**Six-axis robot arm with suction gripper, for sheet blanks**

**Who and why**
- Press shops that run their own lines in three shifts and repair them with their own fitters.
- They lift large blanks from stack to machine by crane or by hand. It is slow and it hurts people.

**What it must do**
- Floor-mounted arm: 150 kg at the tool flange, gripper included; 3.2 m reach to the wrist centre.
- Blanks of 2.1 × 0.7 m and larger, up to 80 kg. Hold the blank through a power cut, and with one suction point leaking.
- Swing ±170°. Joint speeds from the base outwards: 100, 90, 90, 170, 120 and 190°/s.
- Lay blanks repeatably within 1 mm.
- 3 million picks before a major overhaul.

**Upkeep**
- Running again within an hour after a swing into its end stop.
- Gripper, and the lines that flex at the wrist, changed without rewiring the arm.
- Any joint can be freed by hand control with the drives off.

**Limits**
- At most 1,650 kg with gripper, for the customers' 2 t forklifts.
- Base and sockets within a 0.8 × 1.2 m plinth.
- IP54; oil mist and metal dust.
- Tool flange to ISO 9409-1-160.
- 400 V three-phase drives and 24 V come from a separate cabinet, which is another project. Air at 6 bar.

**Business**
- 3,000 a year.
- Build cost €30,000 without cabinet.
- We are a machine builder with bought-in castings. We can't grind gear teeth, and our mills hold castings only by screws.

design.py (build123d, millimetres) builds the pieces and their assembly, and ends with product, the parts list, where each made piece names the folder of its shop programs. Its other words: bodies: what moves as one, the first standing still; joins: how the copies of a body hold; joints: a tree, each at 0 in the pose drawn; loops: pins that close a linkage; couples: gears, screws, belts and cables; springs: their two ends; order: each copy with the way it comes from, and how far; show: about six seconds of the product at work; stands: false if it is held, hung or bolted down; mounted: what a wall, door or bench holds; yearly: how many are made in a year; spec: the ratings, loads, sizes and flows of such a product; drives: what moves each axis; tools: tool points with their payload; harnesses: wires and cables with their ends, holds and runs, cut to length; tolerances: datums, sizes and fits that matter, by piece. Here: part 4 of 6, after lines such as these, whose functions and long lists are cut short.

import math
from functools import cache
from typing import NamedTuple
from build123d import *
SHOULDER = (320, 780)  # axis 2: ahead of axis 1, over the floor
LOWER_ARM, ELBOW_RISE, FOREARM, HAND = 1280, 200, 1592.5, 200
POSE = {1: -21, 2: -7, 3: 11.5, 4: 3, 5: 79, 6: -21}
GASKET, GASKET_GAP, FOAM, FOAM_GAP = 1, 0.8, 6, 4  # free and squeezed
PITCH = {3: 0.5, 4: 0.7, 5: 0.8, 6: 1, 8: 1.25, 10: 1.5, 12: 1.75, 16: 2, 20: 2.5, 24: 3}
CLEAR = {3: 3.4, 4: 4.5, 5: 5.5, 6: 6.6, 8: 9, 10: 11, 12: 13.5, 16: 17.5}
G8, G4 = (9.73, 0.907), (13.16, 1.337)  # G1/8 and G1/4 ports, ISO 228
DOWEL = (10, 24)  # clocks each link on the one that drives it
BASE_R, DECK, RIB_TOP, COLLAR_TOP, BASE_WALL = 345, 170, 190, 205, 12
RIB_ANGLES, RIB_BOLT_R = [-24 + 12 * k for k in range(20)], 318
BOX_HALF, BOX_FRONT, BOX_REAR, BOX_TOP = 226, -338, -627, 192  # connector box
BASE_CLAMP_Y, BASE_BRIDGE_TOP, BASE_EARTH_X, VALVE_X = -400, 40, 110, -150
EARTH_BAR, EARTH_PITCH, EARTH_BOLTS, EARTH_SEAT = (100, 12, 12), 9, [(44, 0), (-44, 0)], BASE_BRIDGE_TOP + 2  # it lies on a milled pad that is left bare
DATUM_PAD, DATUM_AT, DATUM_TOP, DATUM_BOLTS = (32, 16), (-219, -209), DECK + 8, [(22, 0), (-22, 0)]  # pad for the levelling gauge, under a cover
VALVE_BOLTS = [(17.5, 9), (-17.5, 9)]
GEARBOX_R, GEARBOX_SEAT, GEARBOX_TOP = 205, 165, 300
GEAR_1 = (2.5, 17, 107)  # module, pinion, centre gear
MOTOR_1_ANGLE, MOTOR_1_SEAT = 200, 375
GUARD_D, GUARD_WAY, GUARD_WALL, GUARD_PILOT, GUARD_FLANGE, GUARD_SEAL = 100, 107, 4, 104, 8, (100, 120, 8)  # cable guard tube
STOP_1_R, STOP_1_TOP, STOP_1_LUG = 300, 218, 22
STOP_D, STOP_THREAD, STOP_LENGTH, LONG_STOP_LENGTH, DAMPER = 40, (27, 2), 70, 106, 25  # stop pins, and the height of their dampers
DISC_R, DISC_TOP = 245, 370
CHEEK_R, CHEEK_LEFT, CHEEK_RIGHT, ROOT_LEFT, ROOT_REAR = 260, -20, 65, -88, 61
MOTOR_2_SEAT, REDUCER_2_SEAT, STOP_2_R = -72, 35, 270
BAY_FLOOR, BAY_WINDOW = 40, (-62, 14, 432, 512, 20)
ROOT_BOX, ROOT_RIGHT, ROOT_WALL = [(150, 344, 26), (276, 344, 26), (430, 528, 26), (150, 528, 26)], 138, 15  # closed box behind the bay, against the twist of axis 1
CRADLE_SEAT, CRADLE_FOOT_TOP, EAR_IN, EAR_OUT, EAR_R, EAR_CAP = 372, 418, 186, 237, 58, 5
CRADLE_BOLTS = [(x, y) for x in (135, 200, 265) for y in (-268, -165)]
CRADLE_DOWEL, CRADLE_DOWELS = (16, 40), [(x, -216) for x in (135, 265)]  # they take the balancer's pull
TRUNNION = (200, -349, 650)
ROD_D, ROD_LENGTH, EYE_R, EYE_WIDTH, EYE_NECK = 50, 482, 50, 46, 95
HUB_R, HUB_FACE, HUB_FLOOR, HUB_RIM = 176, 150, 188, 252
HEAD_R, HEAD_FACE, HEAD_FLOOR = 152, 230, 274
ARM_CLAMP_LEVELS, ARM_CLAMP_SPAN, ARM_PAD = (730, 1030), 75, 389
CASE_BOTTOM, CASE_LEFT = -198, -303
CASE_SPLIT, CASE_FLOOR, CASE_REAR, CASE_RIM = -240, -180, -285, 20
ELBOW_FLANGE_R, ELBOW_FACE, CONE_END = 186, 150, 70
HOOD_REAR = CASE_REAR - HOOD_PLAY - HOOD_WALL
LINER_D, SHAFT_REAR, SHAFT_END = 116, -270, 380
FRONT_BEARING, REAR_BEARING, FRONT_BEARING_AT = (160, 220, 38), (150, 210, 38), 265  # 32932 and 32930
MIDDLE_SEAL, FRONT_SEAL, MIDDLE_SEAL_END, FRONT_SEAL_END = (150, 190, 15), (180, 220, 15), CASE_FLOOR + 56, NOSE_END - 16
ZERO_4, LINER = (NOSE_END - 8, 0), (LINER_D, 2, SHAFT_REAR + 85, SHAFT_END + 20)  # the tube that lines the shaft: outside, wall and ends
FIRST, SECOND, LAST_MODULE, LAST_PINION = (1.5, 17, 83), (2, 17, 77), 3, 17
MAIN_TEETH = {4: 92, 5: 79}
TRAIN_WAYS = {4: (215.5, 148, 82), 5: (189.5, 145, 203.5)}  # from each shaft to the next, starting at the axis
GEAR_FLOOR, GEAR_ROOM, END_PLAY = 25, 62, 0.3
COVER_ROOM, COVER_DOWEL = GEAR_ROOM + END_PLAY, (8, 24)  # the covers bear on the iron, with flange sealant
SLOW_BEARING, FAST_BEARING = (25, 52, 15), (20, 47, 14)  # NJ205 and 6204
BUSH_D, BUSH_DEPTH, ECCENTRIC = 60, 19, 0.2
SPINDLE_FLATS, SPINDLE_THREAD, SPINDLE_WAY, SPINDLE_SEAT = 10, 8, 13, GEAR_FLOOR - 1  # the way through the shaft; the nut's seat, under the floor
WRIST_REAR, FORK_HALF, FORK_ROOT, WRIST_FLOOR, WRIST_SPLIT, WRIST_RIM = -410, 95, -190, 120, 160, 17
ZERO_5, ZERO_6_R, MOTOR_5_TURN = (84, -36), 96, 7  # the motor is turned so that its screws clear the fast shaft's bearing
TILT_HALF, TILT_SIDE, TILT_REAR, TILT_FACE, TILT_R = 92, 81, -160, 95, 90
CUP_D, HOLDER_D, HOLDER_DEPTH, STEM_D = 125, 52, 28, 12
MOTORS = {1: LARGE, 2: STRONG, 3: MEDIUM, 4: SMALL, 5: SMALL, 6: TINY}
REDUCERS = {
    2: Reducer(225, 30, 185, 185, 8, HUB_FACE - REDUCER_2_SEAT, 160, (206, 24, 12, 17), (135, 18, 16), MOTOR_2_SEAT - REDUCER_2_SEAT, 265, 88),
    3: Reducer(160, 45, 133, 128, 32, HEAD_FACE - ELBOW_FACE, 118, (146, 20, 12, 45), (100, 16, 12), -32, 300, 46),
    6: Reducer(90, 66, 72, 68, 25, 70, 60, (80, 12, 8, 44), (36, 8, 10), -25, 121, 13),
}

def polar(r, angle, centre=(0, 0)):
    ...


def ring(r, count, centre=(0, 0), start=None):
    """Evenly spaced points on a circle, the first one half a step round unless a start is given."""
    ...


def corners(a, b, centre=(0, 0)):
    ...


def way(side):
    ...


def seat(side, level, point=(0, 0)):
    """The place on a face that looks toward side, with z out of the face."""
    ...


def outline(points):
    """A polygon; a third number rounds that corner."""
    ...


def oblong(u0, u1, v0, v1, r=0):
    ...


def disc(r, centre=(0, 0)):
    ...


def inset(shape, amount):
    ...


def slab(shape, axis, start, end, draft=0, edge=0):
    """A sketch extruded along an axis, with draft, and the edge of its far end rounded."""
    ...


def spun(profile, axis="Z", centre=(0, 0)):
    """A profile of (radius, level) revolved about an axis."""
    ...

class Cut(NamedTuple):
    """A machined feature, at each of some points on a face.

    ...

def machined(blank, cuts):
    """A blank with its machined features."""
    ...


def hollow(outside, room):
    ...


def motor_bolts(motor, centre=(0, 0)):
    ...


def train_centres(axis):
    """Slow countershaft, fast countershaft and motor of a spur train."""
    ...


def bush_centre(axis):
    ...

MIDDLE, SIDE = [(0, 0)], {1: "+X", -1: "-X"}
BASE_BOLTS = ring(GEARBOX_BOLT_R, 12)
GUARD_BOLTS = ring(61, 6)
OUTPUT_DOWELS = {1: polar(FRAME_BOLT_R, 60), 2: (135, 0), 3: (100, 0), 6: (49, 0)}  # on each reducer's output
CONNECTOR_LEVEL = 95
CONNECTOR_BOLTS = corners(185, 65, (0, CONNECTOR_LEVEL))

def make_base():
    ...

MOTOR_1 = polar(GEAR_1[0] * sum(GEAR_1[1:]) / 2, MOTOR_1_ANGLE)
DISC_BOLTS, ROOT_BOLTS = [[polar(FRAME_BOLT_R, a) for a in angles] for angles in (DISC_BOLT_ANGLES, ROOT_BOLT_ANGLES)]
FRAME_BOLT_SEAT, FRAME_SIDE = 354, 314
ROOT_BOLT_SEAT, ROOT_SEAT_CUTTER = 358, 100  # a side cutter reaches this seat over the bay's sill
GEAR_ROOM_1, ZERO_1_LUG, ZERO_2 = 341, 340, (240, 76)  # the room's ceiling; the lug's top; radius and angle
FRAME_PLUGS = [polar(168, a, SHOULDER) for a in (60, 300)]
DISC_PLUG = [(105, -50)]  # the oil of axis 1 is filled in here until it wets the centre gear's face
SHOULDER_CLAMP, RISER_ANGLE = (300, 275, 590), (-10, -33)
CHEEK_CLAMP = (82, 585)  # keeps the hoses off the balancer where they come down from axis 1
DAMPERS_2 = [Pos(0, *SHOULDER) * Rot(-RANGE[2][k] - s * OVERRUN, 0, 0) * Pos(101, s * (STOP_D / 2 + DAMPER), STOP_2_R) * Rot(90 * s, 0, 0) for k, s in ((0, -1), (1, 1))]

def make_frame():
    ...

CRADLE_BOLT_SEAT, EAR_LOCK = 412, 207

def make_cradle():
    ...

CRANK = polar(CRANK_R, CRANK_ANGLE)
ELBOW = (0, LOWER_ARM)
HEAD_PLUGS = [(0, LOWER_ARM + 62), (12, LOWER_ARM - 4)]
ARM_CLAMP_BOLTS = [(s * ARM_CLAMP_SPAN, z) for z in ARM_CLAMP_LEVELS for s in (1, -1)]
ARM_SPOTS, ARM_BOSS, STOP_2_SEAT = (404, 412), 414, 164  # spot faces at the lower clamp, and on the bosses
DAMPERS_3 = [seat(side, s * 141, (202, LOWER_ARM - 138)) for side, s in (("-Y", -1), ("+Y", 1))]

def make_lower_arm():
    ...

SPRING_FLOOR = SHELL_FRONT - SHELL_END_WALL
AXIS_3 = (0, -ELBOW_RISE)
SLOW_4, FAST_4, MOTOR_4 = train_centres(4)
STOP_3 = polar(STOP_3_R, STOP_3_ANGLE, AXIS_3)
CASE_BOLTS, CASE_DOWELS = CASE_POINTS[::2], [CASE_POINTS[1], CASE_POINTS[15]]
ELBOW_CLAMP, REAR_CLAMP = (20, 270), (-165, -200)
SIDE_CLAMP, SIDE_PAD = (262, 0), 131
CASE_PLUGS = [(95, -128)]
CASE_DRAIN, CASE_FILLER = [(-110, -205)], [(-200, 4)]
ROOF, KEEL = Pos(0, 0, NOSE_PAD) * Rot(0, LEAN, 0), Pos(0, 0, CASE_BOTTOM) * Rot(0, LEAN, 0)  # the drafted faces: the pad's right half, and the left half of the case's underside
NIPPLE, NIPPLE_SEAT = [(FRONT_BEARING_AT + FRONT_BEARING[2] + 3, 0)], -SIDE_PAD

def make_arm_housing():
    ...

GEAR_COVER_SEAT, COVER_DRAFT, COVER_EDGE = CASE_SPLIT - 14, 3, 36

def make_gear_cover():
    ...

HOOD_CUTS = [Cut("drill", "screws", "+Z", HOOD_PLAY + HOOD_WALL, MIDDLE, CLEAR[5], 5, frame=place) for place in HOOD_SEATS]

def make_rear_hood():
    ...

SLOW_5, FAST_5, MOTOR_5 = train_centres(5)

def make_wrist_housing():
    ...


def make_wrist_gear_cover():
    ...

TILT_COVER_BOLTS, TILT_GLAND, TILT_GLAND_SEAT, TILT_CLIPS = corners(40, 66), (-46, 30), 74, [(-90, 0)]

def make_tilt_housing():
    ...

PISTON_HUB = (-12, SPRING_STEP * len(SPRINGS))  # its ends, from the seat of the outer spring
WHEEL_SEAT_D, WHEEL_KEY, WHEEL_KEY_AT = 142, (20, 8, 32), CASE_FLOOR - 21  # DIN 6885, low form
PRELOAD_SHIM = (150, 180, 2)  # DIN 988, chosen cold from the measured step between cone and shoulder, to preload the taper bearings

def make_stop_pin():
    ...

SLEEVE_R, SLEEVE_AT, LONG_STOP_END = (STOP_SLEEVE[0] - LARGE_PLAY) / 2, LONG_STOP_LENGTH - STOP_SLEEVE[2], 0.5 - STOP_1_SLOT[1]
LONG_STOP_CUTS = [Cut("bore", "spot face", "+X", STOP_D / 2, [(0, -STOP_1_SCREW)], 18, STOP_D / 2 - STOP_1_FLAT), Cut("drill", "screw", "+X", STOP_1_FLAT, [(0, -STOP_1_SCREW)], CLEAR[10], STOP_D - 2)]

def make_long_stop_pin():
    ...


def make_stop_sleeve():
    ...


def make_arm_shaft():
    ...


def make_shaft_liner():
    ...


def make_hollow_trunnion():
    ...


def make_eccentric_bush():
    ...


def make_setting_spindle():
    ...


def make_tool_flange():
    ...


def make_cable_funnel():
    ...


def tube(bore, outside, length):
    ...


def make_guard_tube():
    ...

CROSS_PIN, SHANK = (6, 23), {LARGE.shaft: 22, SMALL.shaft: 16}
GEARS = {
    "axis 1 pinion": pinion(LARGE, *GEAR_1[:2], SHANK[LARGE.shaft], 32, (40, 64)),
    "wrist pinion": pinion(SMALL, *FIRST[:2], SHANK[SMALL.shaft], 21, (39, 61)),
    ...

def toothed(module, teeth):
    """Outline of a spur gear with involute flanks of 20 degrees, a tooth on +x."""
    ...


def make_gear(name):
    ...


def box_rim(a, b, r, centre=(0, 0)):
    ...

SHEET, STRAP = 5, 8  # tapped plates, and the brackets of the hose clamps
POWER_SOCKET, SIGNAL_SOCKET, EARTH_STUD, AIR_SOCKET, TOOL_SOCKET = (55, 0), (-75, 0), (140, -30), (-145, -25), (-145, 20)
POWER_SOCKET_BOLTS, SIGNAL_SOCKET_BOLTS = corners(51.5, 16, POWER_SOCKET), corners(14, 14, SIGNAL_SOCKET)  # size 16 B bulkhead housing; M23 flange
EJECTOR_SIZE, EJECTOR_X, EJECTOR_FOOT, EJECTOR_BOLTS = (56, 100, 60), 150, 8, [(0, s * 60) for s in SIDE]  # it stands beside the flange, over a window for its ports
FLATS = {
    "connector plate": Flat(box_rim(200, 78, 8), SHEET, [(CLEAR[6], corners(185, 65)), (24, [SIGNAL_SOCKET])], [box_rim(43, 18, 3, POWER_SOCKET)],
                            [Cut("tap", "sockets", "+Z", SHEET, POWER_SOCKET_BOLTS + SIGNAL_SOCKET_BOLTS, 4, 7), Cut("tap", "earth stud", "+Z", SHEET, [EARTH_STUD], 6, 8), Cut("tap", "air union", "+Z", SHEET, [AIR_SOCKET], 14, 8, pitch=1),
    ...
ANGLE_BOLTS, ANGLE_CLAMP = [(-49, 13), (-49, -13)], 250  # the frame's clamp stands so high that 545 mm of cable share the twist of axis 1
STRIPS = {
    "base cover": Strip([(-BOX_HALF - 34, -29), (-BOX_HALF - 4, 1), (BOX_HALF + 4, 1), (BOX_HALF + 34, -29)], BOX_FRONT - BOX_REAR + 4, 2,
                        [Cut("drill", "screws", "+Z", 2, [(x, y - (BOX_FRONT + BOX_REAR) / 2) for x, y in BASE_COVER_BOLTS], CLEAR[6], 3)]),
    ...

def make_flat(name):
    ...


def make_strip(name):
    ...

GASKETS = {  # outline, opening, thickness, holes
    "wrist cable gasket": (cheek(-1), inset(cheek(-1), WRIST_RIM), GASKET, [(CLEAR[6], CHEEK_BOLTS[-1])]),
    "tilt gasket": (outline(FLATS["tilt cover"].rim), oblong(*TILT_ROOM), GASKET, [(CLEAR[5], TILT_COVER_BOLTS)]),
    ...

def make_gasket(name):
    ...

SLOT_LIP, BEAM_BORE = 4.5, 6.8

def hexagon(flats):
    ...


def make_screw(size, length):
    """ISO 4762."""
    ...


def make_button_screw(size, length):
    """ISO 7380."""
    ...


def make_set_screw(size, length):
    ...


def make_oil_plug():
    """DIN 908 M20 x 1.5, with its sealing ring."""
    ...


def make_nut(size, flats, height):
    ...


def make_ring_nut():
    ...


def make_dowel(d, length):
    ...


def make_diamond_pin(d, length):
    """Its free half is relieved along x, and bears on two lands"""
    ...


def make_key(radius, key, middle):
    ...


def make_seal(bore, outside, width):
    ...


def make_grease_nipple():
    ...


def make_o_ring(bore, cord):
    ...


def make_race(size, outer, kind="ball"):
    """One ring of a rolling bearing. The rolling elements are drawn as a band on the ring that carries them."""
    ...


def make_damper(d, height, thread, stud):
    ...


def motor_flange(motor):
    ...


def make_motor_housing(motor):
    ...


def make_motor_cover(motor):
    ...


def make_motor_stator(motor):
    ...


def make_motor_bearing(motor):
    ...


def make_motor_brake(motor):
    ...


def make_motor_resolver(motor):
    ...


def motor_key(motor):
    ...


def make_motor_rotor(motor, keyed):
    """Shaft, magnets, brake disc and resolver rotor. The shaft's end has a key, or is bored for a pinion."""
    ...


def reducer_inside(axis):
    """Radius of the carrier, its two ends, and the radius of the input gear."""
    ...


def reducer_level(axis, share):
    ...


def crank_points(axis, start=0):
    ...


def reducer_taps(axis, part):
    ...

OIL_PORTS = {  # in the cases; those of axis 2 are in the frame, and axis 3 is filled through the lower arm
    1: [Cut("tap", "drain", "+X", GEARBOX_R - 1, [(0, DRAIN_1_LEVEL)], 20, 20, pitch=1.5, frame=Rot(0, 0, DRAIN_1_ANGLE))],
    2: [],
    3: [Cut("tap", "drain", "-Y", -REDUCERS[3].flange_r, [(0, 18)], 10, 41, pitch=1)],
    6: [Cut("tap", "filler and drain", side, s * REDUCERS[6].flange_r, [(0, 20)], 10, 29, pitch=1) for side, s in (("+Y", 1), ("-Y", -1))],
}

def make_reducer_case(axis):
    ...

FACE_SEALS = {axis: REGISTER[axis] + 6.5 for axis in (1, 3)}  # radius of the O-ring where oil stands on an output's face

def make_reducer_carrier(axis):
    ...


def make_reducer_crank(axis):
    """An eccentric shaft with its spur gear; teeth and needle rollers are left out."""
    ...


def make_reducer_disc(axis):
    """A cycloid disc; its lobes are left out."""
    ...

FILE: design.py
def make_reducer_input(axis):
    _, _, high, sun = reducer_inside(axis)
    level = lambda share: reducer_level(axis, share)
    collar = [(sun, level(0.66)), (sun + 3, level(0.66)), (sun + 3, level(0.74)), (sun, level(0.74))]
    with BuildPart() as part:
        if axis == 1:
            add(slab(toothed(*GEAR_1[::2]), "Z", high + 10, high + 34))
            add(spun([(0, level(0.03)), (sun, level(0.03)), *collar, (sun, high + 12), (0, high + 12)]))
            add(slab(disc(54), "Z", level(0), high + 40), mode=Mode.SUBTRACT)
        else:
            motor, at = MOTORS[axis], REDUCERS[axis].motor_at
            radius, (width, height, _), _ = motor_key(motor)
            add(spun([(0, at + 10), (sun, at + 10), *collar, (sun, level(0.8)), (0, level(0.8))]))
            add(slab(disc(radius), "Z", at, at + motor.reach + 1), mode=Mode.SUBTRACT)
            add(slab(oblong(0, radius + 0.4 * height + 0.2, -width / 2, width / 2), "Z", at, at + motor.reach + 1), mode=Mode.SUBTRACT)
    return part.part


CLAMPS = {"riser": ((5.8, 22.8), 40, 46), "cheek": ((11.6, 28.5), 40, 46), "large": ((28.5, 28.5), 40, 46), "small": ((17.2, 17.6), 28, 26), "wrist": ((11, 12), 28, 26)}  # bores for signals and power, pitch, height: DIN 3015-3


def make_twin_clamp(size):
    """Its two halves and their cover plate are drawn as one."""
    bores, pitch, height = CLAMPS[size]
    half = (pitch + max(bores)) / 2 + 7
    with BuildPart() as part:
        add(slab(oblong(-half, half, -15, 15, 4), "Z", 0, height, 0, 2))
        for s, bore in zip((-1, 1), bores):
            add(slab(disc(bore / 2, (s * pitch / 2, height / 2)), "Y", -16, 16), mode=Mode.SUBTRACT)
        Cylinder(CLEAR[8] / 2, 2 * height + 2, mode=Mode.SUBTRACT)
    return part.part


CLIP_EYE, TOOL_LINE = 1, 12  # the air line and the tool cable together
P_CLIPS = {"Hose clip": (TOOL_LINE, 8), "Power clip": (8, 5), "Signal clip": (6, 5)}  # bore and screw


def clip_loop(name):
    bore, screw = P_CLIPS[name]
    return bore / 2 + screw + 2, bore / 2 + CLIP_EYE


def make_clip(name):
    (bore, screw), loop = P_CLIPS[name], clip_loop(name)
    half = screw - 0.5
    with BuildPart() as part:
        add(slab(oblong(-screw, loop[0], 0, CLIP_EYE), "Y", -half, half))
        add(slab(disc(bore / 2 + 0.8, loop), "Y", -half, half))
        add(slab(disc(bore / 2, loop), "Y", -half, half), mode=Mode.SUBTRACT)
        Cylinder(screw / 2 + 0.2, 4, mode=Mode.SUBTRACT)
    return part.part


GROMMET_Y, GROMMET_WAYS = 71, {"hose": (28.5, (-8, 480)), "motors": (11, (-38, 492)), "brakes": (12.8, (-44, 468)), "data": (5, (-14, 450))}


def make_grommet():
    """It is squeezed into the cast window, and a lip lies on each side of the wall."""
    with BuildPart() as part:
        for grown, start, end in ((1.5, -12, 10), (4, -13, -10), (3, 8, 11)):
            add(slab(inset(oblong(*BAY_WINDOW), -grown), "Y", GROMMET_Y + start, GROMMET_Y + end))
    return machined(part.part, [Cut("drill", name, "-Y", GROMMET_Y - 13, [point], d, 25) for name, (d, point) in GROMMET_WAYS.items()])


def make_power_socket():
    with BuildPart() as part:
        add(slab(oblong(-57, 57, -21.5, 21.5, 4), "Z", 0, 4))
        add(slab(oblong(-46, 46, -21, 21, 5), "Z", 4, 29))
        add(slab(oblong(-42, 42, -17, 17, 3), "Z", 18, 29), mode=Mode.SUBTRACT)
        add(slab(oblong(-41, 41, -17, 17, 3), "Z", -14, 0))
        with Locations(*corners(51.5, 16)):
            Cylinder(CLEAR[4] / 2, 10, mode=Mode.SUBTRACT)
    return part.part


def make_signal_socket():
    with BuildPart() as part:
        add(slab(oblong(-19, 19, -19, 19, 4), "Z", 0, 4))
        add(spun([(0, -14), (11.5, -14), (11.5, 24), (9.5, 24), (9.5, 10), (0, 10)]))
        with Locations(*corners(14, 14)):
            Cylinder(CLEAR[4] / 2, 10, mode=Mode.SUBTRACT)
    return part.part


def make_earth_bar():
    """Its terminal screws are left out."""
    length, width, height = EARTH_BAR
    return machined(slab(outline(corners(length / 2, width / 2)), "Z", 0, height), [
        Cut("drill", "", "+Z", height, EARTH_BOLTS, CLEAR[6], height + 1), Cut("drill", "", "-Y", -width / 2, [((k - 3.5) * EARTH_PITCH, height / 2) for k in range(8)], 5, width - 2)])


STANDOFF = 8


def make_standoff():
    with BuildPart() as part:
        add(slab(hexagon(7), "Z", 0, STANDOFF))
        add(slab(disc(2), "Z", -SHEET, 0))
        add(slab(disc(2), "Z", 2, STANDOFF), mode=Mode.SUBTRACT)
    return part.part


def make_battery():
    with BuildPart() as part:
        add(slab(oblong(-36, 36, -8, 8, 4), "Z", 0, 3))
        add(slab(oblong(-25, 25, -15, 15, 6), "Z", 0, 56, 0, 4))
        with Locations((31, 0), (-31, 0)):
            Cylinder(CLEAR[4] / 2, 8, mode=Mode.SUBTRACT)
    return part.part


def make_slot_nut(size):
    section = outline([(-3.9, 1.2), (-3.9, 0), (-6.75, 0), (-6.75, -4), (-4.4, -6.4), (4.4, -6.4), (6.75, -4), (6.75, 0), (3.9, 0), (3.9, 1.2)])
    return hollow(slab(section, "X", -11, 11), slab(disc(size / 2), "Z", -7, 2))


def make_beam_cap():
    with BuildPart() as part:
        add(slab(oblong(-20, 20, -20, 20, 3), "Z", 0, 4, 0, 1))
        add(slab(disc(BEAM_BORE / 2 + 0.04), "Z", -10, 0))
    return part.part


def make_suction_cup():
    r = CUP_D / 2
    return spun([(3, -9), (G4[0] / 2, -9), (G4[0] / 2, 0), (11, 0), (11, 3), (r - 19, 5, 2), (r - 18, 11, 3), (r, 24), (r - 1, 25), (r - 20, 14, 6), (3, 13)])


def make_air_fitting(way=6):
    with BuildPart() as part:
        add(slab(hexagon(14), "Z", 0, 5))
        add(spun([(0, -6), (G8[0] / 2, -6), (G8[0] / 2, 1), (6.9, 1), (6.9, 18.5), (6, 18.5), (6, 21), (0, 21)]))
        add(spun([(0, -7), (3, -7), (3, 1), (way / 2, 2), (way / 2, 3), (4, 3), (4, 22), (0, 22)]), mode=Mode.SUBTRACT)
    return part.part


UNION_ENDS, FEED_ENDS, ELBOW_MOUTH = (-24, 12), (-28, 16), seat("+X", 22, (0, 15))


def make_elbow_fitting():
    reach, _, level = ELBOW_MOUTH.position
    with BuildPart() as part:
        add(slab(hexagon(14), "Z", 0, 5))
        add(spun([(0, -6), (G8[0] / 2, -6), (G8[0] / 2, 1), (5.5, 1), (5.5, level), (0, level)]))
        add(slab(disc(6.9, (0, level)), "X", reach, -7, 0, 1))
        add(slab(disc(3), "Z", -7, level), mode=Mode.SUBTRACT)
        add(slab(disc(4, (0, level)), "X", -4, reach), mode=Mode.SUBTRACT)
    return part.part


def make_air_union():
    low, high = UNION_ENDS
    with BuildPart() as part:
        add(slab(hexagon(17), "Z", 0, 5))
        add(spun([(0, low), (7, low), (7, 9), (6, 9), (6, high), (0, high)]))
        add(slab(disc(4), "Z", low, high), mode=Mode.SUBTRACT)
    return part.part


def make_feed_through():
    """Its contact inserts are drawn solid."""
    low, high = FEED_ENDS
    with BuildPart() as part:
        add(slab(hexagon(19), "Z", 0, 4))
        add(spun([(0, low + 0.5), (5, low + 0.5), (5, low), (6, low), (6, -16), (8, -16), (8, 1), (6, 1), (6, high), (5, high), (5, high - 0.5), (0, high - 0.5)]))
    return part.part


def make_gland(size, flats, height, cable):
    r, nut = size / 2, height - 6
    with BuildPart() as part:
        add(spun([(0, -8), (r, -8), (r, 1), (r - 0.4, 1), (r - 0.4, nut), (flats / 2 - 0.1, nut), (r - 0.4, height), (0, height)]))
        for start, end in ((0, 3.5), (5.5, nut)):
            add(slab(hexagon(flats), "Z", start, end))
        add(spun([(0, -9), (r - 2.5, -9), (r - 2.5, 12), (cable / 2, 14), (cable / 2, height + 1), (0, height + 1)]), mode=Mode.SUBTRACT)
    return part.part


def make_tool_socket():
    with BuildPart() as part:
        add(slab(hexagon(19), "Z", 0, 4))
        add(spun([(0, -12), (8, -12), (8, 1), (6, 1), (6, 16), (5, 16), (5, 6), (0, 6)]))
    return part.part


def make_silencer():
    return spun([(0, -6), (G8[0] / 2, -6), (G8[0] / 2, 0), (6.5, 0), (6.5, 4), (5.5, 4), (4, 18), (0, 18)])


VALVE_PORTS = [seat("-Y", -13.5, (-8, 9)), seat("+Y", 13.5, (0, 9)), seat("-Y", -13.5, (8, 9))]  # supply, outlet, exhaust
VALVE_LEAD = seat("+X", 68, (27.5, 9))


def make_air_valve():
    with BuildPart() as part:
        add(slab(oblong(-27, 60, -13.5, 13.5, 1), "Z", 0, 18))
        add(slab(oblong(35, 60, 12, 38.5, 1), "Z", 1, 17))
        for y, end in ((27.5, 68), (0, 64)):
            add(slab(disc(6.5, (y, 9)), "X", 59, end))
        with Locations(*VALVE_PORTS):
            Cylinder(G8[0] / 2, 16, mode=Mode.SUBTRACT)
        with Locations(*VALVE_BOLTS):
            Cylinder(3.3 / 2, 40, mode=Mode.SUBTRACT)
    return part.part


EJECTOR_PORTS, EJECTOR_SOCKET = [seat("-Z", 0, (0, s * 30)) for s in SIDE], seat("-Z", -12)  # for vacuum and for compressed air


def make_ejector():
    width, length, height = EJECTOR_SIZE
    with BuildPart() as part:
        add(slab(outline(box_rim(width / 2, length / 2, 5)), "Z", 0, height, 0, 2))
        add(slab(outline(box_rim(14, length / 2 + 19, 5)), "Z", 0, EJECTOR_FOOT))
        add(EJECTOR_SOCKET * slab(disc(6), "Z", -13, 0))
        with Locations(*EJECTOR_PORTS):
            Cylinder(G8[0] / 2, 16, mode=Mode.SUBTRACT)
        with Locations(*EJECTOR_BOLTS):
            Cylinder(CLEAR[6] / 2, 2 * EJECTOR_FOOT, mode=Mode.SUBTRACT)
    return part.part


# ---------------------------------------------------------------- where the links stand

HERE, FLIP, ALONG_Y = Location(), Rot(180, 0, 0), Rot(-90, 0, 0)
BASE, FRAME = Rot(0, 0, -POSE[1]), HERE
LOWER = Pos(0, *SHOULDER) * Rot(-POSE[2], 0, 0)
UPPER = LOWER * Pos(0, *ELBOW) * Rot(-POSE[3], 0, 0) * Pos(0, 0, ELBOW_RISE)
TUBE = UPPER * Rot(0, POSE[4], 0)
WRIST = TUBE * Pos(0, FOREARM, 0)
TILT = WRIST * Rot(-POSE[5], 0, 0)
TOOL = TILT * Pos(0, HAND, 0) * ALONG_Y * Rot(0, 0, POSE[6])
REACH = (LOWER * Pos(TRUNNION[0], *CRANK)).position - Vector(TRUNNION)  # from the trunnions to the eye
SHELL = Pos(TRUNNION) * Rot(math.degrees(math.atan2(REACH.Z, REACH.Y)), 0, 0)
EYE = SHELL * Pos(0, REACH.length, 0)
PISTON_AT = REACH.length - EYE_NECK - ROD_LENGTH - PISTON_HUB[1]
SPRING_FITTED = SPRING_FLOOR - PISTON_AT
TRAIN = {4: UPPER * seat("-Y", CASE_FLOOR), 5: WRIST * seat("+X", WRIST_FLOOR)}
REDUCER_AT = {1: BASE, 2: seat("+X", REDUCER_2_SEAT, SHOULDER), 3: UPPER * seat("+X", ELBOW_FACE, AXIS_3), 6: TILT * seat("+Y", TILT_FACE)}
CARRIER_TURN = {1: POSE[1], 2: -POSE[2], 3: POSE[3], 6: POSE[6]}


def meshed(turn, toward, teeth, other):
    """How far a gear is turned to mesh with one that is turned by turn and sees it in the direction toward."""
    return toward + 180 + 180 / other - (turn - toward) * teeth / other


def train_places(axis):
    """Slow countershaft, fast countershaft and motor pinion, each turned into mesh."""
    turn, places = -POSE[axis], []
    for point, toward, pair in zip(train_centres(axis), TRAIN_WAYS[axis], ((MAIN_TEETH[axis], LAST_PINION), SECOND[:0:-1], FIRST[:0:-1])):
        turn = meshed(turn, toward, *pair)
        places.append(TRAIN[axis] * Pos(*point) * Rot(0, 0, turn))
    return places


MOTOR_AT = {
    1: seat("-Z", MOTOR_1_SEAT, MOTOR_1) * Rot(0, 0, -90),
    2: seat("+X", MOTOR_2_SEAT, SHOULDER) * Rot(0, 0, -90),
    3: REDUCER_AT[3] * Pos(0, 0, REDUCERS[3].motor_at),
    4: TRAIN[4] * Pos(*MOTOR_4, -GEAR_FLOOR),
    5: TRAIN[5] * Pos(*MOTOR_5, -GEAR_FLOOR) * Rot(0, 0, 180 + MOTOR_5_TURN),
    6: REDUCER_AT[6] * Pos(0, 0, REDUCERS[6].motor_at),
}
ROTOR_AT = {**{a: REDUCER_AT[a] * Pos(0, 0, unit.motor_at) for a, unit in REDUCERS.items()},
            1: Pos(*MOTOR_1, MOTOR_1_SEAT) * Rot(0, 0, meshed(0, MOTOR_1_ANGLE, *GEAR_1[:0:-1])) * FLIP, **{a: train_places(a)[2] * Pos(0, 0, -GEAR_FLOOR) for a in (4, 5)}}
CARRIES_MOTOR = {1: "frame", 2: "frame", 3: "arm housing", 4: "arm housing", 5: "forearm", 6: "tilt housing"}
REDUCER_BODIES = {1: ("base", "frame"), 2: ("frame", "lower arm"), 3: ("arm housing", "lower arm"), 6: ("tilt housing", "flange")}

# ---------------------------------------------------------------- parts list

ORANGE, RED, BLACK, STEEL, ZINC, BLACKENED = "#cf5420 paint", "#a8382c paint", "black plastic", "steel", "zinc steel", "blackened steel"
IRON, MILD, ALLOY, GEAR_STEEL, CAST_ALUMINIUM, ALUMINIUM = "ductile iron", "mild steel S235", "alloy steel 42CrMo4", "case-hardening steel 16MnCr5", "aluminium A356", "aluminium 6061-T6"
PIECES, MAKERS, PLACES, JOINS = {}, {}, {}, []
BODIES = {"base": []}


def enter(name, listing, maker, body, places):
    """Lists copies of a piece on a body, and gives their names."""
    PIECES[name], MAKERS[name] = listing, maker if isinstance(maker, tuple) else (maker,)
    known = PLACES.setdefault(name, [])
    names = [f"{name}-{len(known) + k + 1}" for k in range(len(places))]
    known.extend(places)
    BODIES.setdefault(body, []).extend(names)
    return names


def made(name, maker, material, finish, body, *places):
    return enter(name, {"folder": name.lower().replace(" ", "_"), "material": material, "finish": finish}, maker, body, places)


def bought(name, maker, label, body, *places, **more):
    return enter(name, {"bought": label, **more}, maker, body, places)


def seats(frame, side, level, points=MIDDLE):
    return [frame * seat(side, level, p) for p in points]


def screws(size, length, body, places, painted=False):
    name = f"{'Painted screw' if painted else 'Screw'} M{size}x{length}"
    return bought(name, (make_screw, size, length), f"ISO4762 M{size}x{length}", body, *places, finish=ORANGE if painted else BLACKENED)


def dowels(d, length, body, places):
    return bought(f"Dowel {d}x{length}", (make_dowel, d, length), f"ISO2338 {d}x{length}", body, *places)


def thread(male, d, pitch, length, place=HERE):
    return {"male": male, "d": d, "pitch": pitch, "from": place.position, "to": (place * Pos(0, 0, -length)).position}


def mouths(frame, cuts):
    return [place for c in cuts for place in seats(frame * c.frame, c.side, c.level, c.at)]


def tapped(cuts):
    return [thread(False, c.d, c.pitch or PITCH[c.d], c.depth, place) for c in cuts for place in mouths(HERE, [c])]


def plugs(body, places):
    return bought("Oil plug", make_oil_plug, "screw plug DIN908 M20x1.5 with sealing ring", body, *places, material=MILD, finish=ORANGE, grams=42, threads=[thread(True, 20, 1.5, 12.5)])


def flush_plugs(body, places):
    return bought("Taper plug", (make_set_screw, 20, 10), "taper screw plug DIN906 M20x1.5, coated with sealant", body, *places, material=MILD, finish=ORANGE, grams=20, threads=[thread(True, 20, 1.5, 10)])


def port_plugs(body, places):
    return bought("Taper plug M10", (make_set_screw, 10, 8), "taper screw plug DIN906 M10x1, coated with sealant", body, *places, material=MILD, finish=ORANGE, grams=4, threads=[thread(True, 10, 1, 8)])


def dampers(body, places):
    return bought("Damper 40", (make_damper, 40, DAMPER, 8, 20), f"rubber stop buffer 40 x {DAMPER}, stud M8", body, *places, material="rubber NR", finish=ORANGE, grams=67, threads=[thread(True, 8, PITCH[8], 20)])


def fittings(places, body="flange"):
    return bought("Air fitting", make_air_fitting, "push-in pneumatic fitting G1/8, 8 mm tube, straight, 10 bar", body, *places, material="brass C360", finish=BLACK, grams=17, threads=[thread(True, *G8, 6)])


def vacuum_fittings(places):
    return bought("Vacuum fitting", make_air_fitting, "push-in vacuum fitting G1/8, 8 mm tube, straight", "flange", *places, material="brass C360", finish=RED, grams=17, threads=[thread(True, *G8, 6)])


def elbow(place):
    return bought("Elbow fitting", make_elbow_fitting, "push-in pneumatic swivel elbow G1/8, 8 mm tube, 10 bar", "flange", place, material="brass C360", finish=RED, grams=22, threads=[thread(True, *G8, 6)])


def swivel(body, place):
    """It lets the air line turn, and is drawn as one piece."""
    return bought("Rotary fitting", make_air_fitting, "rotary push-in pneumatic fitting G1/8, 8 mm tube, 10 bar", body, place, material="brass C360", finish=BLACK, grams=25, threads=[thread(True, *G8, 6)])


def union(body, place):
    return bought("Air union", make_air_union, "push-in pneumatic bulkhead union, 8 mm tube, M14 x 1, 10 bar", body, place, material="brass C360", finish="nickel", grams=30, threads=[thread(True, 14, 1, -UNION_ENDS[0])])


def feed_through(body, place):
    return bought("Feed through", make_feed_through, "M12 panel feed-through, plug to socket, 5 contacts, 60 V, 4 A, IP67, M16 x 1.5", body, place, material="brass C360", finish="nickel", grams=30, threads=[thread(True, 16, 1.5, 16)])


def p_clip(name, body, *places):
    return bought(name, (make_clip, name), "rubber-lined P clip DIN 3016, {} mm, M{} eye".format(*P_CLIPS[name]), body, *places, material="steel DC01", finish=ZINC, grams=P_CLIPS[name][0] // 2 - 1)


def washers(body, places):
    return bought("Washer M12", (tube, 13, 24, 2.5), "ISO7089 M12", body, *places)

def shim(size, body, place):
    text = " x ".join(map(str, size))
    return bought(f"Shim {size[0]}", (tube, size[0] + 0.1, *size[1:]), f"shim ring {text}, steel, DIN 988", body, place, material="steel DC01", finish=STEEL, grams=round((size[1] ** 2 - size[0] ** 2) * size[2] * 0.0062))


def gasket(name, body, place):
    """A gasket at its free thickness, in the middle of the gap that begins at place."""
    thickness = GASKETS[name][2]
    material, gap = ("foam", FOAM_GAP) if thickness == FOAM else ("rubber NBR", GASKET_GAP)
    return made(name.capitalize(), (make_gasket, name), material, "black rubber", body, place * Pos(0, 0, (gap - thickness) / 2))


def stop(body, place):
    return made("Stop pin", make_stop_pin, ALLOY, BLACKENED, body, place)


def join(kind, names, others):
    JOINS.extend([name, others[k % len(others)], kind] for k, name in enumerate(names))
    return names


def sunk_dowels(body, places, piece, dowel):
    """Dowels that are pressed half way into a piece."""
    return put(join("press", dowels(*dowel, body, [place * Pos(0, 0, -dowel[1] / 2) for place in places]), piece), travel=40)


def diamond_pin(body, place, locator, piece, dowel=DOWEL):
    """It only clocks the next piece about the place of a spigot or a round dowel, and leaves room along the line to it."""
    turned = Plane(place.position, x_dir=locator.position - place.position, z_dir=toward(place, "+Z")).location
    pin = bought("Diamond pin {}x{}".format(*dowel), (make_diamond_pin, *dowel), "hardened diamond locating pin {}x{}, shank r6, head f7".format(*dowel), body, turned * Pos(0, 0, -dowel[1] / 2),
                 material="bearing steel 100Cr6", finish=STEEL)
    return put(join("press", pin, piece), travel=40)


def pin_pair(body, places, piece, dowel=COVER_DOWEL):
    return sunk_dowels(body, places[:1], piece, dowel), diamond_pin(body, places[1], places[0], piece, dowel)


def bearing(label, size, housing, shaft, place, kind="ball", end_play=0):
    """Both rings. housing and shaft: the body of each, and the copy that it is pressed into or onto, if any."""
    grams, number, rings = round((size[1] ** 2 - size[0] ** 2) * size[2] * 0.0021), label.split()[-1], []
    rollers = round(0.45 * grams) * (kind == "roller")  # they stay in the outer ring
    for part, (body, copy), at, weight in (("outer", housing, place, grams + rollers), ("inner", shaft, place * Pos(0, 0, end_play), grams - rollers)):
        rings += bought(f"Bearing {number} {part} ring", (make_race, size, part == "outer", kind), f"{label}, {size[0]} x {size[1]} x {size[2]}", body, at, material="bearing steel 100Cr6", finish=STEEL, grams=weight)
        if copy:
            join("press", rings[-1:], copy)
    return rings


def seal(size, body, housing, place):
    text = "x".join(map(str, size))
    return join("press", bought(f"Shaft seal {text}", (make_seal, *size), f"rotary shaft seal {text}, type A, NBR", body, place, material="rubber NBR", finish="black rubber", grams=size[1] * size[2] // 20), housing)


def o_ring(seat_d, body, place):
    return bought(f"O ring {seat_d - 5}x3", (make_o_ring, seat_d - 5, 3), f"ORING {seat_d - 5}x3", body, place, material="rubber NBR")


def face_seal(axis):
    return o_ring(round(2 * FACE_SEALS[axis] + 2), REDUCER_BODIES[axis][1], REDUCER_AT[axis] * Pos(0, 0, reducer_inside(axis)[2] - 1.2))


def output_pin(axis, link):
    """It is pressed into the link, and slides into the reducer's carrier."""
    places = seats(REDUCER_AT[axis] * Rot(0, 0, CARRIER_TURN[axis]), "-Z", reducer_inside(axis)[2], [OUTPUT_DOWELS[axis], *MIDDLE])
    return diamond_pin(REDUCER_BODIES[axis][1], *places, link)


def parallel_key(radius, key, middle, body, place):
    text = "x".join(map(str, key))
    return bought(f"Key {text}", (make_key, radius, key, middle), f"parallel key DIN 6885 A {text}", body, place, material="steel C45", finish=STEEL, grams=round(math.prod(key) * 0.0072))


def motor_unit(axis):
    """The parts of a motor, rotor last, and its four screws."""
    motor, place, body, keyed = MOTORS[axis], MOTOR_AT[axis], CARRIES_MOTOR[axis], axis in REDUCERS
    label, name = f"AC servo motor {motor.kw} kW at {motor.rpm} rpm, 400 V, {motor.amps} A, {motor.rated} N m at standstill, IP67, with resolver, thermistor and 24 V spring brake", f"Motor {2 if axis == 2 else motor.square}"
    parts = [("housing", make_motor_housing, "aluminium A356", ORANGE, 0.25, [place]), ("end cover", make_motor_cover, "aluminium A356", ORANGE if axis == 3 else "black paint", 0.03, [place]), ("stator", make_motor_stator, "copper", "copper", 0.4, [place]),
             ("brake", make_motor_brake, "steel C45", BLACKENED, 0.1, [place]), ("resolver", make_motor_resolver, "copper", "brass", 0.01, [place]),
             ("bearing", make_motor_bearing, "bearing steel 100Cr6", STEEL, 0.005, [place * Pos(0, 0, z - 16) for z in (0, -0.66 * motor.length)])]
    names = [n for part, maker, material, finish, share, places in parts for n in bought(f"{name} {part}", (maker, motor), label, body, *places, material=material, finish=finish, grams=round(1000 * share * motor.kg))]
    names += bought(f"{name} {'keyed ' * keyed}rotor", (make_motor_rotor, motor, keyed), label, f"rotor {axis}", ROTOR_AT[axis], material="steel C45", finish=STEEL, grams=200 * motor.kg)
    return names, screws(motor.screw, {12: 35, 10: 30, 8: 25, 6: 16}[motor.screw], body, seats(place, "-Z", -motor_flange(motor), motor_bolts(motor)), axis < 5)


def reducer_unit(axis):
    """The parts of a reducer: case, carrier and input gear first."""
    kg = 108 if axis == 1 else REDUCERS[axis].kg
    label = f"hollow cycloidal reducer with main bearings and seals, ratio {CENTRE_RATIO}" if axis == 1 else f"two-stage cycloidal reducer {2 * REDUCERS[axis].flange_r} with main bearings and seal, ratio {REDUCERS[axis].ratio}"
    (fixed, moving), place, name = REDUCER_BODIES[axis], REDUCER_AT[axis], f"Reducer {axis}"
    turned, gear = place * Rot(0, 0, CARRIER_TURN[axis]), {1: 0.1, 3: 0.017}.get(axis, 0.025)
    part = lambda what, maker, share, body, *places, finish=STEEL, **more: bought(f"{name} {what}", (maker, axis), label, body, *places, material=ALLOY, finish=finish, grams=round(1000 * share * kg), **more)
    return (part("case", make_reducer_case, 0.434 - gear, fixed, place, finish=ORANGE, threads=tapped(reducer_taps(axis, "case") + OIL_PORTS[axis]))
            + part("carrier", make_reducer_carrier, 0.39, moving, turned, threads=tapped(reducer_taps(axis, "carrier")))
            + part("input gear", make_reducer_input, gear, "centre gear" if axis == 1 else f"rotor {axis}", HERE if axis == 1 else place)
            + part("crank", make_reducer_crank, 0.012, moving, *[turned * Pos(*p) for p in crank_points(axis)])
            + part("cycloid disc", make_reducer_disc, 0.07, moving, *[turned * Pos(x, 0, reducer_level(axis, share) + 1) for x, share in ((1.5, 0.28), (-1.5, 0.44))]))


def clamp(name, size, body, place, length, air=-1):
    """A twin hose clamp, the clip for the air line on top of it, and their screw."""
    names = bought(f"Twin clamp {size}", (make_twin_clamp, size), "twin hose clamp DIN 3015-3 for {} and {} mm".format(*CLAMPS[size][0]), body, place, material="PP", finish=BLACK, grams=2 * CLAMPS[size][2])
    CLAMPED[name] = (names[0], size, place)
    top = place * Pos(0, 0, CLAMPS[size][2])
    if not air:
        return names, screws(8, length, body, [top])
    return names, *line_clip(name, body, top * Rot(0, 0, 90 - 90 * air), length)


def line_clip(name, body, place, length):
    """The clip for the air line and the tool cable, and its screw."""
    CLIPS[name], = p_clip("Hose clip", body, place)
    return [CLIPS[name]], screws(8, length, body, [place * Pos(0, 0, CLIP_EYE)])


def lead_clips(name, body, place):
    """The clips for both leads of motor 6, back to back on one screw."""
    LEAD_CLIPS[name] = p_clip("Power clip", body, place * Rot(0, 0, -90)) + p_clip("Signal clip", body, place * Pos(0, 0, CLIP_EYE) * Rot(0, 0, 90))
    return LEAD_CLIPS[name]


def place_of(copy):
    name, _, number = copy.rpartition("-")
    return PLACES[name][int(number) - 1]


def toward(frame, side):
    return (frame * Pos(way(side) if isinstance(side, str) else side)).position - frame.position


def put(names, frame=None, side="+Z", travel=120):
    """A step of the assembly: the copies come from that side of the frame, or of the first of them."""
    return {"put": names, "from": toward(frame or place_of(names[0]), side), "travel": travel}


def led(names, frame, *moves):
    return {"put": names, "path": [toward(frame, move) for move in moves]}


def each(names, side="+Z", travel=60):
    return [put([name], None, side, travel) for name in names]


def group(name, first, *steps):
    return {"group": name, "steps": [{"put": first}, *steps]}


CENTRE_RATIO, CLAMPED, CLIPS, LEAD_CLIPS = 29.4, {}, {}, {}
MOTOR, MOTOR_SCREWS, REDUCER = {}, {}, {}
base = made("Base", make_base, IRON, ORANGE, "base", BASE)
for number in MOTORS:
    MOTOR[number], MOTOR_SCREWS[number] = motor_unit(number)
for number in REDUCER_AT:
    REDUCER[number] = reducer_unit(number)
PINION = {a: join("glue", made(name.capitalize(), (make_gear, name), GEAR_STEEL, STEEL, f"rotor {a}", ROTOR_AT[a]), MOTOR[a][-1:]) for a, name in ((1, "axis 1 pinion"), (4, "wrist pinion"), (5, "wrist pinion"))}


def fit_motor(axis, travel):
    """A motor gets its O-ring and pinion on the bench, and is screwed on."""
    motor = MOTORS[axis]
    steps = [put(o_ring(motor.pilot, CARRIES_MOTOR[axis], MOTOR_AT[axis] * Pos(0, 0, 3.5)), travel=50)]
    if axis in PINION:
        pin = dowels(CROSS_PIN[0], motor.shaft - 2, f"rotor {axis}", seats(ROTOR_AT[axis], "+X", 1 - motor.shaft / 2, [(0, CROSS_PIN[1])]))
        steps += [put(PINION[axis], travel=40), put(join("press", pin, MOTOR[axis][-1:]))]
    return [group(f"motor {axis}", MOTOR[axis], *steps), put([f"@motor {axis}"], MOTOR_AT[axis], "-Z", travel), put(MOTOR_SCREWS[axis], travel=motor.length + 120)]


def fit_reducer(axis):
    unit, place, body = REDUCERS[axis], REDUCER_AT[axis], REDUCER_BODIES[axis][0]
    radius, count, size, grip = unit.case_bolts
    ports = each(port_plugs(body, mouths(place, OIL_PORTS[axis])), travel=20)
    return [group(f"reducer {axis}", REDUCER[axis], put(o_ring(2 * unit.spigot_r, body, place * Pos(0, 0, -4)), side="-Z"), *ports), put([f"@reducer {axis}"], place, travel=260),
            put(screws(size, {2: 40, 3: 65, 6: 60}[axis], body, seats(place, "+Z", grip, ring(radius, count)), True))]


SHAFTS, WHEELS = {}, {}


def countershaft(speed, axis, place):
    """A shaft with its key and wheel."""
    body = f"{speed} shaft {axis}"
    shaft = SHAFTS[speed, axis] = made(f"{speed.capitalize()} shaft", (make_gear, f"{speed} shaft"), GEAR_STEEL, STEEL, body, place)
    wheel = WHEELS[speed, axis] = join("press", made(f"{speed.capitalize()} wheel", (make_gear, f"{speed} wheel"), GEAR_STEEL, STEEL, body, place), shaft)
    return body, shaft, put(parallel_key(*GEARS[f"{speed} shaft"].key, body, place), side="+X", travel=30), put(wheel, side="-Z" if speed == "fast" else "+Z", travel=60)


def fit_train(axis):
    """The steps of a train: before its main wheel, after it, and after its cover. Both countershafts are lowered in together, in mesh."""
    fixed, (slow_at, fast_at, _), bushes, sleeves = CARRIES_MOTOR[axis], train_places(axis), [], []
    fast, slow = countershaft("fast", axis, fast_at), countershaft("slow", axis, slow_at)
    balls = [put(bearing("ball bearing 6204", FAST_BEARING, (fixed, None), fast[:2], fast_at * Pos(0, 0, level)), side=side, travel=30) for side, level in (("-Z", -FAST_BEARING[2]), ("+Z", GEAR_ROOM))]
    centre = TRAIN[axis] * Pos(*bush_centre(axis)) * Rot(0, 0, TRAIN_WAYS[axis][0])
    for name, end in ((f"inner bush {axis}", HERE), (f"outer bush {axis}", Pos(0, 0, COVER_ROOM) * Rot(0, 180, 0))):
        place = centre * end
        bush = made("Eccentric bush", make_eccentric_bush, "steel C45", STEEL, fixed, place)
        # C3 has 35 to 60 microns of clearance, of which the two fits take 26
        outer, inner = bearing("cylindrical roller bearing, clearance C3, NJ205", SLOW_BEARING, (fixed, bush), slow[:2], place * Pos(0, ECCENTRIC, -SLOW_BEARING[2]), "roller", END_PLAY * (end != HERE))
        bushes.append([group(name, bush, put([outer], travel=30)), put([f"@{name}"], centre)])
        sleeves.append(put([inner], side="-Z", travel=30))
    spindle = made("Setting spindle", make_setting_spindle, "steel C45", BLACKENED, fixed, centre)
    nut = bought("Sealing nut", (make_nut, SPINDLE_THREAD, 13, 8), "sealing lock nut M8 with polyamide ring", fixed, centre * seat("-Z", -SPINDLE_SEAT), material="steel C45", finish=ZINC, grams=6,
                 threads=[thread(False, SPINDLE_THREAD, PITCH[SPINDLE_THREAD], 8, Pos(0, 0, 8))])
    meshed = group(f"countershafts {axis}", [f"@{fast[0]}"], {"put": [f"@{slow[0]}"], "from": (slow_at.position - fast_at.position).normalized(), "travel": 120})
    return [*bushes[0], put(spindle)], [group(*fast, *balls), group(*slow, *sleeves), meshed, put([f"@countershafts {axis}"], slow_at), *bushes[1]], put(nut, travel=22)


# Base and axis 1
PANEL, DATUM = BASE * seat("-Y", BOX_REAR, (0, CONNECTOR_LEVEL)), BASE * Pos(*DATUM_AT, DATUM_TOP)
power_socket = bought("Power socket", make_power_socket, "heavy-duty bulkhead socket, size 16 B, 500 V, 12 crimp contacts of 40 A, 12 of 16 A and a leading earth contact, with a seal round each wire at the rear, IP65", "base", PANEL * Pos(*POWER_SOCKET, SHEET),
                      material="aluminium A380", finish="grey paint", grams=300)
signal_socket = bought("Signal socket", make_signal_socket, "M23 flange socket, 12 contacts, 160 V, 7 A, potted, IP67", "base", PANEL * Pos(*SIGNAL_SOCKET, SHEET), material="zinc", finish="nickel", grams=60)
air_union = union("base", PANEL * Pos(*AIR_SOCKET, SHEET))
tool_socket = bought("Tool socket", make_tool_socket, "M12 panel socket, 5 contacts, 60 V, 4 A, potted, IP67, M16 x 1.5", "base", PANEL * Pos(*TOOL_SOCKET, SHEET), material="brass C360", finish="nickel", grams=20, threads=[thread(True, 16, 1.5, 12)])
BASE_EARTH, VALVE = BASE * Pos(BASE_EARTH_X, BASE_CLAMP_Y, EARTH_SEAT), BASE * Pos(VALVE_X, BASE_CLAMP_Y, BASE_BRIDGE_TOP)
earth_stud = screws(6, 12, "base", [PANEL * seat("-Z", 0, EARTH_STUD)])
earth_bar = bought("Earth bar", make_earth_bar, "brass earth terminal bar, 8 screw terminals for 0.75 to 10 mm2", "base", BASE_EARTH, material="brass C360", finish="brass", grams=110)
air_valve = bought("Air valve", make_air_valve, "pneumatic solenoid valve 3/2, G1/8, 24 V DC, 3 W, open at rest, plug with diode", "base", VALVE, material=ALUMINIUM, finish="aluminium", grams=110, threads=[thread(False, *G8, 8, port) for port in VALVE_PORTS])
VALVE_FITTINGS = fittings([VALVE * VALVE_PORTS[0]], "base") + swivel("base", VALVE * VALVE_PORTS[1])
silencer = bought("Silencer", make_silencer, "sintered exhaust silencer G1/8", "base", VALVE * VALVE_PORTS[2], material="sintered bronze", finish="brass", grams=9, threads=[thread(True, *G8, 6)])
ORDER = [
    group("guard tube", made("Guard tube", make_guard_tube, "steel C45", STEEL, "base", BASE * Pos(0, 0, GEARBOX_SEAT)), put(o_ring(GUARD_PILOT, "base", Pos(0, 0, GEARBOX_SEAT + 10)), travel=220)),
    group("foot", base, put(REDUCER[1]), put(bought("Washer M16", (tube, 17, 30, 3), "ISO7089 M16", "base", *seats(BASE, "-Z", 137, BASE_BOLTS)), travel=150), put(screws(16, 60, "base", seats(BASE, "-Z", 134, BASE_BOLTS)), travel=200),
          put(["@guard tube"], BASE, "-Z", 400), put(screws(6, 20, "base", seats(BASE, "-Z", GEARBOX_SEAT - GUARD_FLANGE, GUARD_BOLTS)), travel=200),
          put(plugs("base", mouths(BASE, OIL_PORTS[1])))),
    {"put": ["@foot"]}, put(face_seal(1)),
    group("air valve", air_valve, *each(VALVE_FITTINGS + silencer, travel=20)), put(["@air valve"], VALVE, travel=200), put(screws(3, 25, "base", seats(VALVE, "+Z", 18, VALVE_BOLTS)), travel=200),
    put(earth_bar, travel=200), put(screws(6, 25, "base", seats(BASE_EARTH, "+Z", EARTH_BAR[2], EARTH_BOLTS)), travel=200),
    put(made("Datum cover", (make_flat, "datum cover"), "galvanised steel DX51D", ZINC, "base", DATUM)), put(screws(6, 12, "base", seats(DATUM, "+Z", FLATS["datum cover"].thickness, DATUM_BOLTS))),
    put(bought("Thread cap", (make_damper, 24, 2.5, 10, 9), "protective screw plug M10", "base", BASE * Pos(*polar(RIB_BOLT_R, 180), RIB_TOP), material="PA6", finish=BLACK, grams=3, threads=[thread(True, 10, PITCH[10], 9)])),
    *[put(names, travel=200) for names in clamp("base", "riser", "base", BASE * Pos(0, BASE_CLAMP_Y, BASE_BRIDGE_TOP) * Rot(0, 0, 180), 60, air=0)],
    group("panel", made("Connector plate", (make_flat, "connector plate"), MILD, ZINC, "base", PANEL), put(power_socket + signal_socket + air_union + tool_socket, travel=40),
          put(screws(4, 8, "base", seats(PANEL, "+Z", SHEET + 4, POWER_SOCKET_BOLTS + SIGNAL_SOCKET_BOLTS)), travel=40), put(earth_stud, travel=30),
          put(bought("Nut M6", (make_nut, 6, 10, 5.2), "ISO4032 M6", "base", PANEL * Pos(*EARTH_STUD, SHEET)), travel=30)),
    put(["@panel"], PANEL), put(screws(6, 16, "base", seats(BASE, "-Y", BOX_REAR - SHEET, CONNECTOR_BOLTS))),
]

# Frame, cradle and axis 2
frame = made("Frame", make_frame, IRON, ORANGE, "frame", FRAME)
cradle = made("Cradle", make_cradle, IRON, ORANGE, "frame", FRAME)
FRAME_ANGLE = Pos(*RISER_ANGLE, DISC_TOP) * Rot(0, 0, 90)
STOP_1 = Pos(0, STOP_1_R, GEARBOX_TOP) * Rot(0, 0, 90) * FLIP
long_stop = made("Long stop pin", make_long_stop_pin, ALLOY, BLACKENED, "frame", STOP_1)
ORDER += [
    group("frame", frame, output_pin(1, frame), *each(dampers("frame", DAMPERS_2), travel=30), put(plugs("frame", seats(FRAME, "-X", CHEEK_LEFT + 1, FRAME_PLUGS))),
          put(flush_plugs("frame", seats(FRAME, "+Z", DISC_TOP, DISC_PLUG))), put(seal(GUARD_SEAL, "frame", frame, seat("-Z", GEAR_ROOM_1 + GUARD_SEAL[2])))),
    put(["@frame"], FRAME),
    put(washers("frame", seats(FRAME, "+Z", FRAME_BOLT_SEAT, DISC_BOLTS))), put(screws(12, 80, "frame", seats(FRAME, "+Z", FRAME_BOLT_SEAT + 2.5, DISC_BOLTS))),
    led(washers("frame", seats(FRAME, "+Z", ROOT_BOLT_SEAT, ROOT_BOLTS)), FRAME, (0, 0, 60), (-150, 0, 0)),
    led(screws(12, 80, "frame", seats(FRAME, "+Z", ROOT_BOLT_SEAT + 2.5, ROOT_BOLTS)), FRAME, (0, 0, 120), (-150, 0, 0)),
    group("frame clamp", made("Clamp angle", (make_strip, "clamp angle"), MILD, ZINC, "frame", FRAME_ANGLE), *map(put, clamp("frame", "riser", "frame", FRAME_ANGLE * seat("+X", 0, (0, ANGLE_CLAMP)), 55))),
    put(["@frame clamp"], FRAME), put(screws(8, 20, "frame", seats(FRAME_ANGLE, "+Z", STRAP, ANGLE_BOLTS))), *map(put, clamp("cheek", "cheek", "frame", seat("+X", CHEEK_RIGHT, CHEEK_CLAMP), 60, air=0)),
    *fit_motor(1, 100), *fit_reducer(2), *fit_motor(2, 80),
    group("stop pin", long_stop, put(join("glue", made("Stop sleeve", make_stop_sleeve, "TPU", "black rubber", "frame", STOP_1 * Pos(0, 0, SLEEVE_AT)), long_stop), travel=40)),
    put(["@stop pin"], FRAME, "+Y"), put(screws(10, 55, "frame", mouths(STOP_1, LONG_STOP_CUTS[1:]))),
    *pin_pair("frame", seats(FRAME, "+Z", CRADLE_SEAT, CRADLE_DOWELS), frame, CRADLE_DOWEL), put(cradle), put(screws(16, 70, "frame", seats(FRAME, "+Z", CRADLE_BOLT_SEAT, CRADLE_BOLTS), True)),
]

# Lower arm
lower_arm = made("Lower arm", make_lower_arm, IRON, ORANGE, "lower arm", LOWER)
arm_steps = []  # these clamps are shut on the harnesses at the bench, drawn in with them, and screwed from outside
for number, level in enumerate(ARM_CLAMP_LEVELS, 1):
    BAR = LOWER * seat("-X", ARM_PAD, (0, level))
    arm_steps += [group(f"arm clamp {number}", made("Clamp bar", (make_flat, "clamp bar"), MILD, ZINC, "lower arm", BAR), *map(put, clamp(f"arm {number}", "large", "lower arm", BAR * Pos(0, 0, 10), 55))),
                  led([f"@arm clamp {number}"], LOWER, (-12, 0, 0), (0, 0, LOWER_ARM - level), (150, 0, 0)),
                  put(screws(10, 15 + 10 * number, "lower arm", seats(LOWER, "+X", ARM_SPOTS[number - 1], ARM_CLAMP_BOLTS[2 * number - 2:2 * number]), True))]
BRACKET = Pos(0, SHOULDER_CLAMP[1], 0)
ORDER += [
    group("lower arm", lower_arm, output_pin(2, lower_arm), output_pin(3, lower_arm), put(stop("lower arm", LOWER * seat("-X", STOP_2_SEAT, (0, STOP_2_R)))),
          *each(dampers("lower arm", [LOWER * place for place in DAMPERS_3])), put(plugs("lower arm", seats(LOWER, "+X", HEAD_FLOOR + 12, HEAD_PLUGS)))),
    put(["@lower arm"], LOWER, "+X"), put(screws(16, 65, "lower arm", seats(LOWER, "+X", HUB_FLOOR, ring(*REDUCERS[2].out_bolts[:2])), True), travel=300),
    put(made("Shoulder bracket", (make_strip, "shoulder bracket"), MILD, ORANGE, "frame", BRACKET), side="+X"), put(screws(8, 20, "frame", seats(BRACKET, "+X", ROOT_RIGHT + STRAP, STRIPS["shoulder bracket"].cuts[0].at)), travel=260),
    *map(put, clamp("shoulder", "large", "frame", seat("+X", SHOULDER_CLAMP[0], SHOULDER_CLAMP[1:]), 55)),
]

# Arm housing with axes 3 and 4
housing = made("Arm housing", make_arm_housing, IRON, ORANGE, "arm housing", UPPER)
gear_cover = made("Gear cover", make_gear_cover, CAST_ALUMINIUM, ORANGE, "arm housing", UPPER)
hood = made("Rear hood", make_rear_hood, "ABS", ORANGE, "arm housing", UPPER)
arm_shaft = made("Arm shaft", make_arm_shaft, IRON, ORANGE, "forearm", TUBE * ALONG_Y)
MAIN_WHEEL = {4: made("Axis 4 wheel", (make_gear, "axis 4 wheel"), GEAR_STEEL, STEEL, "forearm", TUBE * seat("-Y", CASE_FLOOR)),
              5: made("Axis 5 wheel", (make_gear, "axis 5 wheel"), GEAR_STEEL, STEEL, "tilt housing", TILT * seat("+X", WRIST_FLOOR))}
train_4, motor_4, reducer_3, motor_3 = fit_train(4), fit_motor(4, 100), fit_reducer(3), fit_motor(3, 280)
ORDER += [
    group("gear cover", gear_cover, put(seal((135, 160, 12), "arm housing", gear_cover, UPPER * seat("+Y", -266)), travel=40), put(plugs("arm housing", seats(UPPER, "-Y", CASE_REAR + 5, CASE_PLUGS)))),
    group("hood", hood, put(join("snap", made("Cable funnel", make_cable_funnel, "TPU", "#e4e2d8 plastic", "arm housing", UPPER * seat("-Y", HOOD_REAR)), hood))),

    group("upper arm", housing,
          put(bearing("taper roller bearing 32932", FRONT_BEARING, ("arm housing", housing), ("forearm", arm_shaft), UPPER * seat("+Y", FRONT_BEARING_AT), "taper")),
          put(seal(FRONT_SEAL, "arm housing", housing, UPPER * seat("-Y", FRONT_SEAL_END)), side="-Z"), put(arm_shaft, travel=650),
          put(join("glue", made("Shaft liner", make_shaft_liner, "PVC", "#e4e2d8 plastic", "forearm", TUBE * seat("+Y", LINER[2])), arm_shaft), travel=600),
          put(seal(MIDDLE_SEAL, "arm housing", housing, UPPER * seat("-Y", MIDDLE_SEAL_END)), travel=170),
          put(bearing("taper roller bearing 32930", REAR_BEARING, ("arm housing", housing), ("forearm", arm_shaft), TRAIN[4] * Pos(0, 0, -REAR_BEARING[2]), "taper")), put(shim(PRELOAD_SHIM, "forearm", TRAIN[4])),
          led(parallel_key(WHEEL_SEAT_D / 2, WHEEL_KEY, WHEEL_KEY_AT, "forearm", TUBE * ALONG_Y), TUBE, (15, 0, 0), (0, -100, 0)), *train_4[0], put(join("press", MAIN_WHEEL[4], arm_shaft)),
          put(bought("Ring nut", make_ring_nut, "self-locking ring nut M140x2", "forearm", TRAIN[4] * Pos(0, 0, 40), material="steel C45", finish=BLACKENED, grams=990, threads=[thread(False, 140, 2, 22, Pos(0, 0, 22))])),
          *train_4[1], *motor_4, *pin_pair("arm housing", seats(UPPER, "-Y", CASE_SPLIT, CASE_DOWELS), housing),
          put(["@gear cover"], UPPER, "-Y", 150), put(screws(8, 30, "arm housing", seats(UPPER, "-Y", GEAR_COVER_SEAT, CASE_BOLTS), True)), train_4[2],
          put(["@hood"], UPPER, "-Y", 150), *each(bought("Hood screw", (make_button_screw, 5, 12), "ISO7380 M5x12", "arm housing", *mouths(UPPER, HOOD_CUTS), finish=ORANGE), travel=30),
          *each(flush_plugs("arm housing", seats(UPPER * KEEL, "-Z", 0, CASE_DRAIN) + seats(UPPER, "-X", CASE_LEFT, CASE_FILLER))),
          put(bought("Grease nipple", make_grease_nipple, "grease nipple DIN 71412 A, M6", "arm housing", *seats(UPPER, "-X", NIPPLE_SEAT, NIPPLE), material=MILD, finish=ZINC, grams=3, threads=[thread(True, 6, PITCH[6], 5.5)])),
          *reducer_3, *motor_3, put(stop("arm housing", UPPER * seat("+X", ELBOW_FACE, STOP_3))),
          *map(put, clamp("elbow", "large", "arm housing", UPPER * ROOF * Pos(*ELBOW_CLAMP) * Rot(0, 0, 90), 60)),
          *map(put, clamp("rear", "small", "arm housing", UPPER * KEEL * seat("-Z", 0, REAR_CLAMP), 40)),
          *map(put, clamp("flank", "small", "arm housing", UPPER * seat("-X", -SIDE_PAD, SIDE_CLAMP), 40)), put(face_seal(3))),
    put(["@upper arm"], UPPER, "-X", 60), put(screws(12, 65, "lower arm", seats(LOWER, "+X", HEAD_FLOOR, ring(*REDUCERS[3].out_bolts[:2], ELBOW)), True), travel=220),
]

# Extender, and the wrist with axes 5 and 6
wrist = made("Wrist housing", make_wrist_housing, IRON, ORANGE, "forearm", WRIST)
CABLE_LID = WRIST * Pos(-GASKET_GAP, 0, 0)
wrist_gear_cover = made("Wrist gear cover", make_wrist_gear_cover, CAST_ALUMINIUM, ORANGE, "forearm", WRIST)
tilt = made("Tilt housing", make_tilt_housing, IRON, ORANGE, "tilt housing", TILT)
trunnion = made("Hollow trunnion", make_hollow_trunnion, "steel C45", STEEL, "tilt housing", TILT * seat("-X", 6 - TILT_HALF))
flange = made("Tool flange", make_tool_flange, ALLOY, "nickel", "flange", TOOL)
EXTENDER, GLAND = TUBE * seat("+Y", SHAFT_END), TILT * Pos(*TILT_GLAND, TILT_GLAND_SEAT)
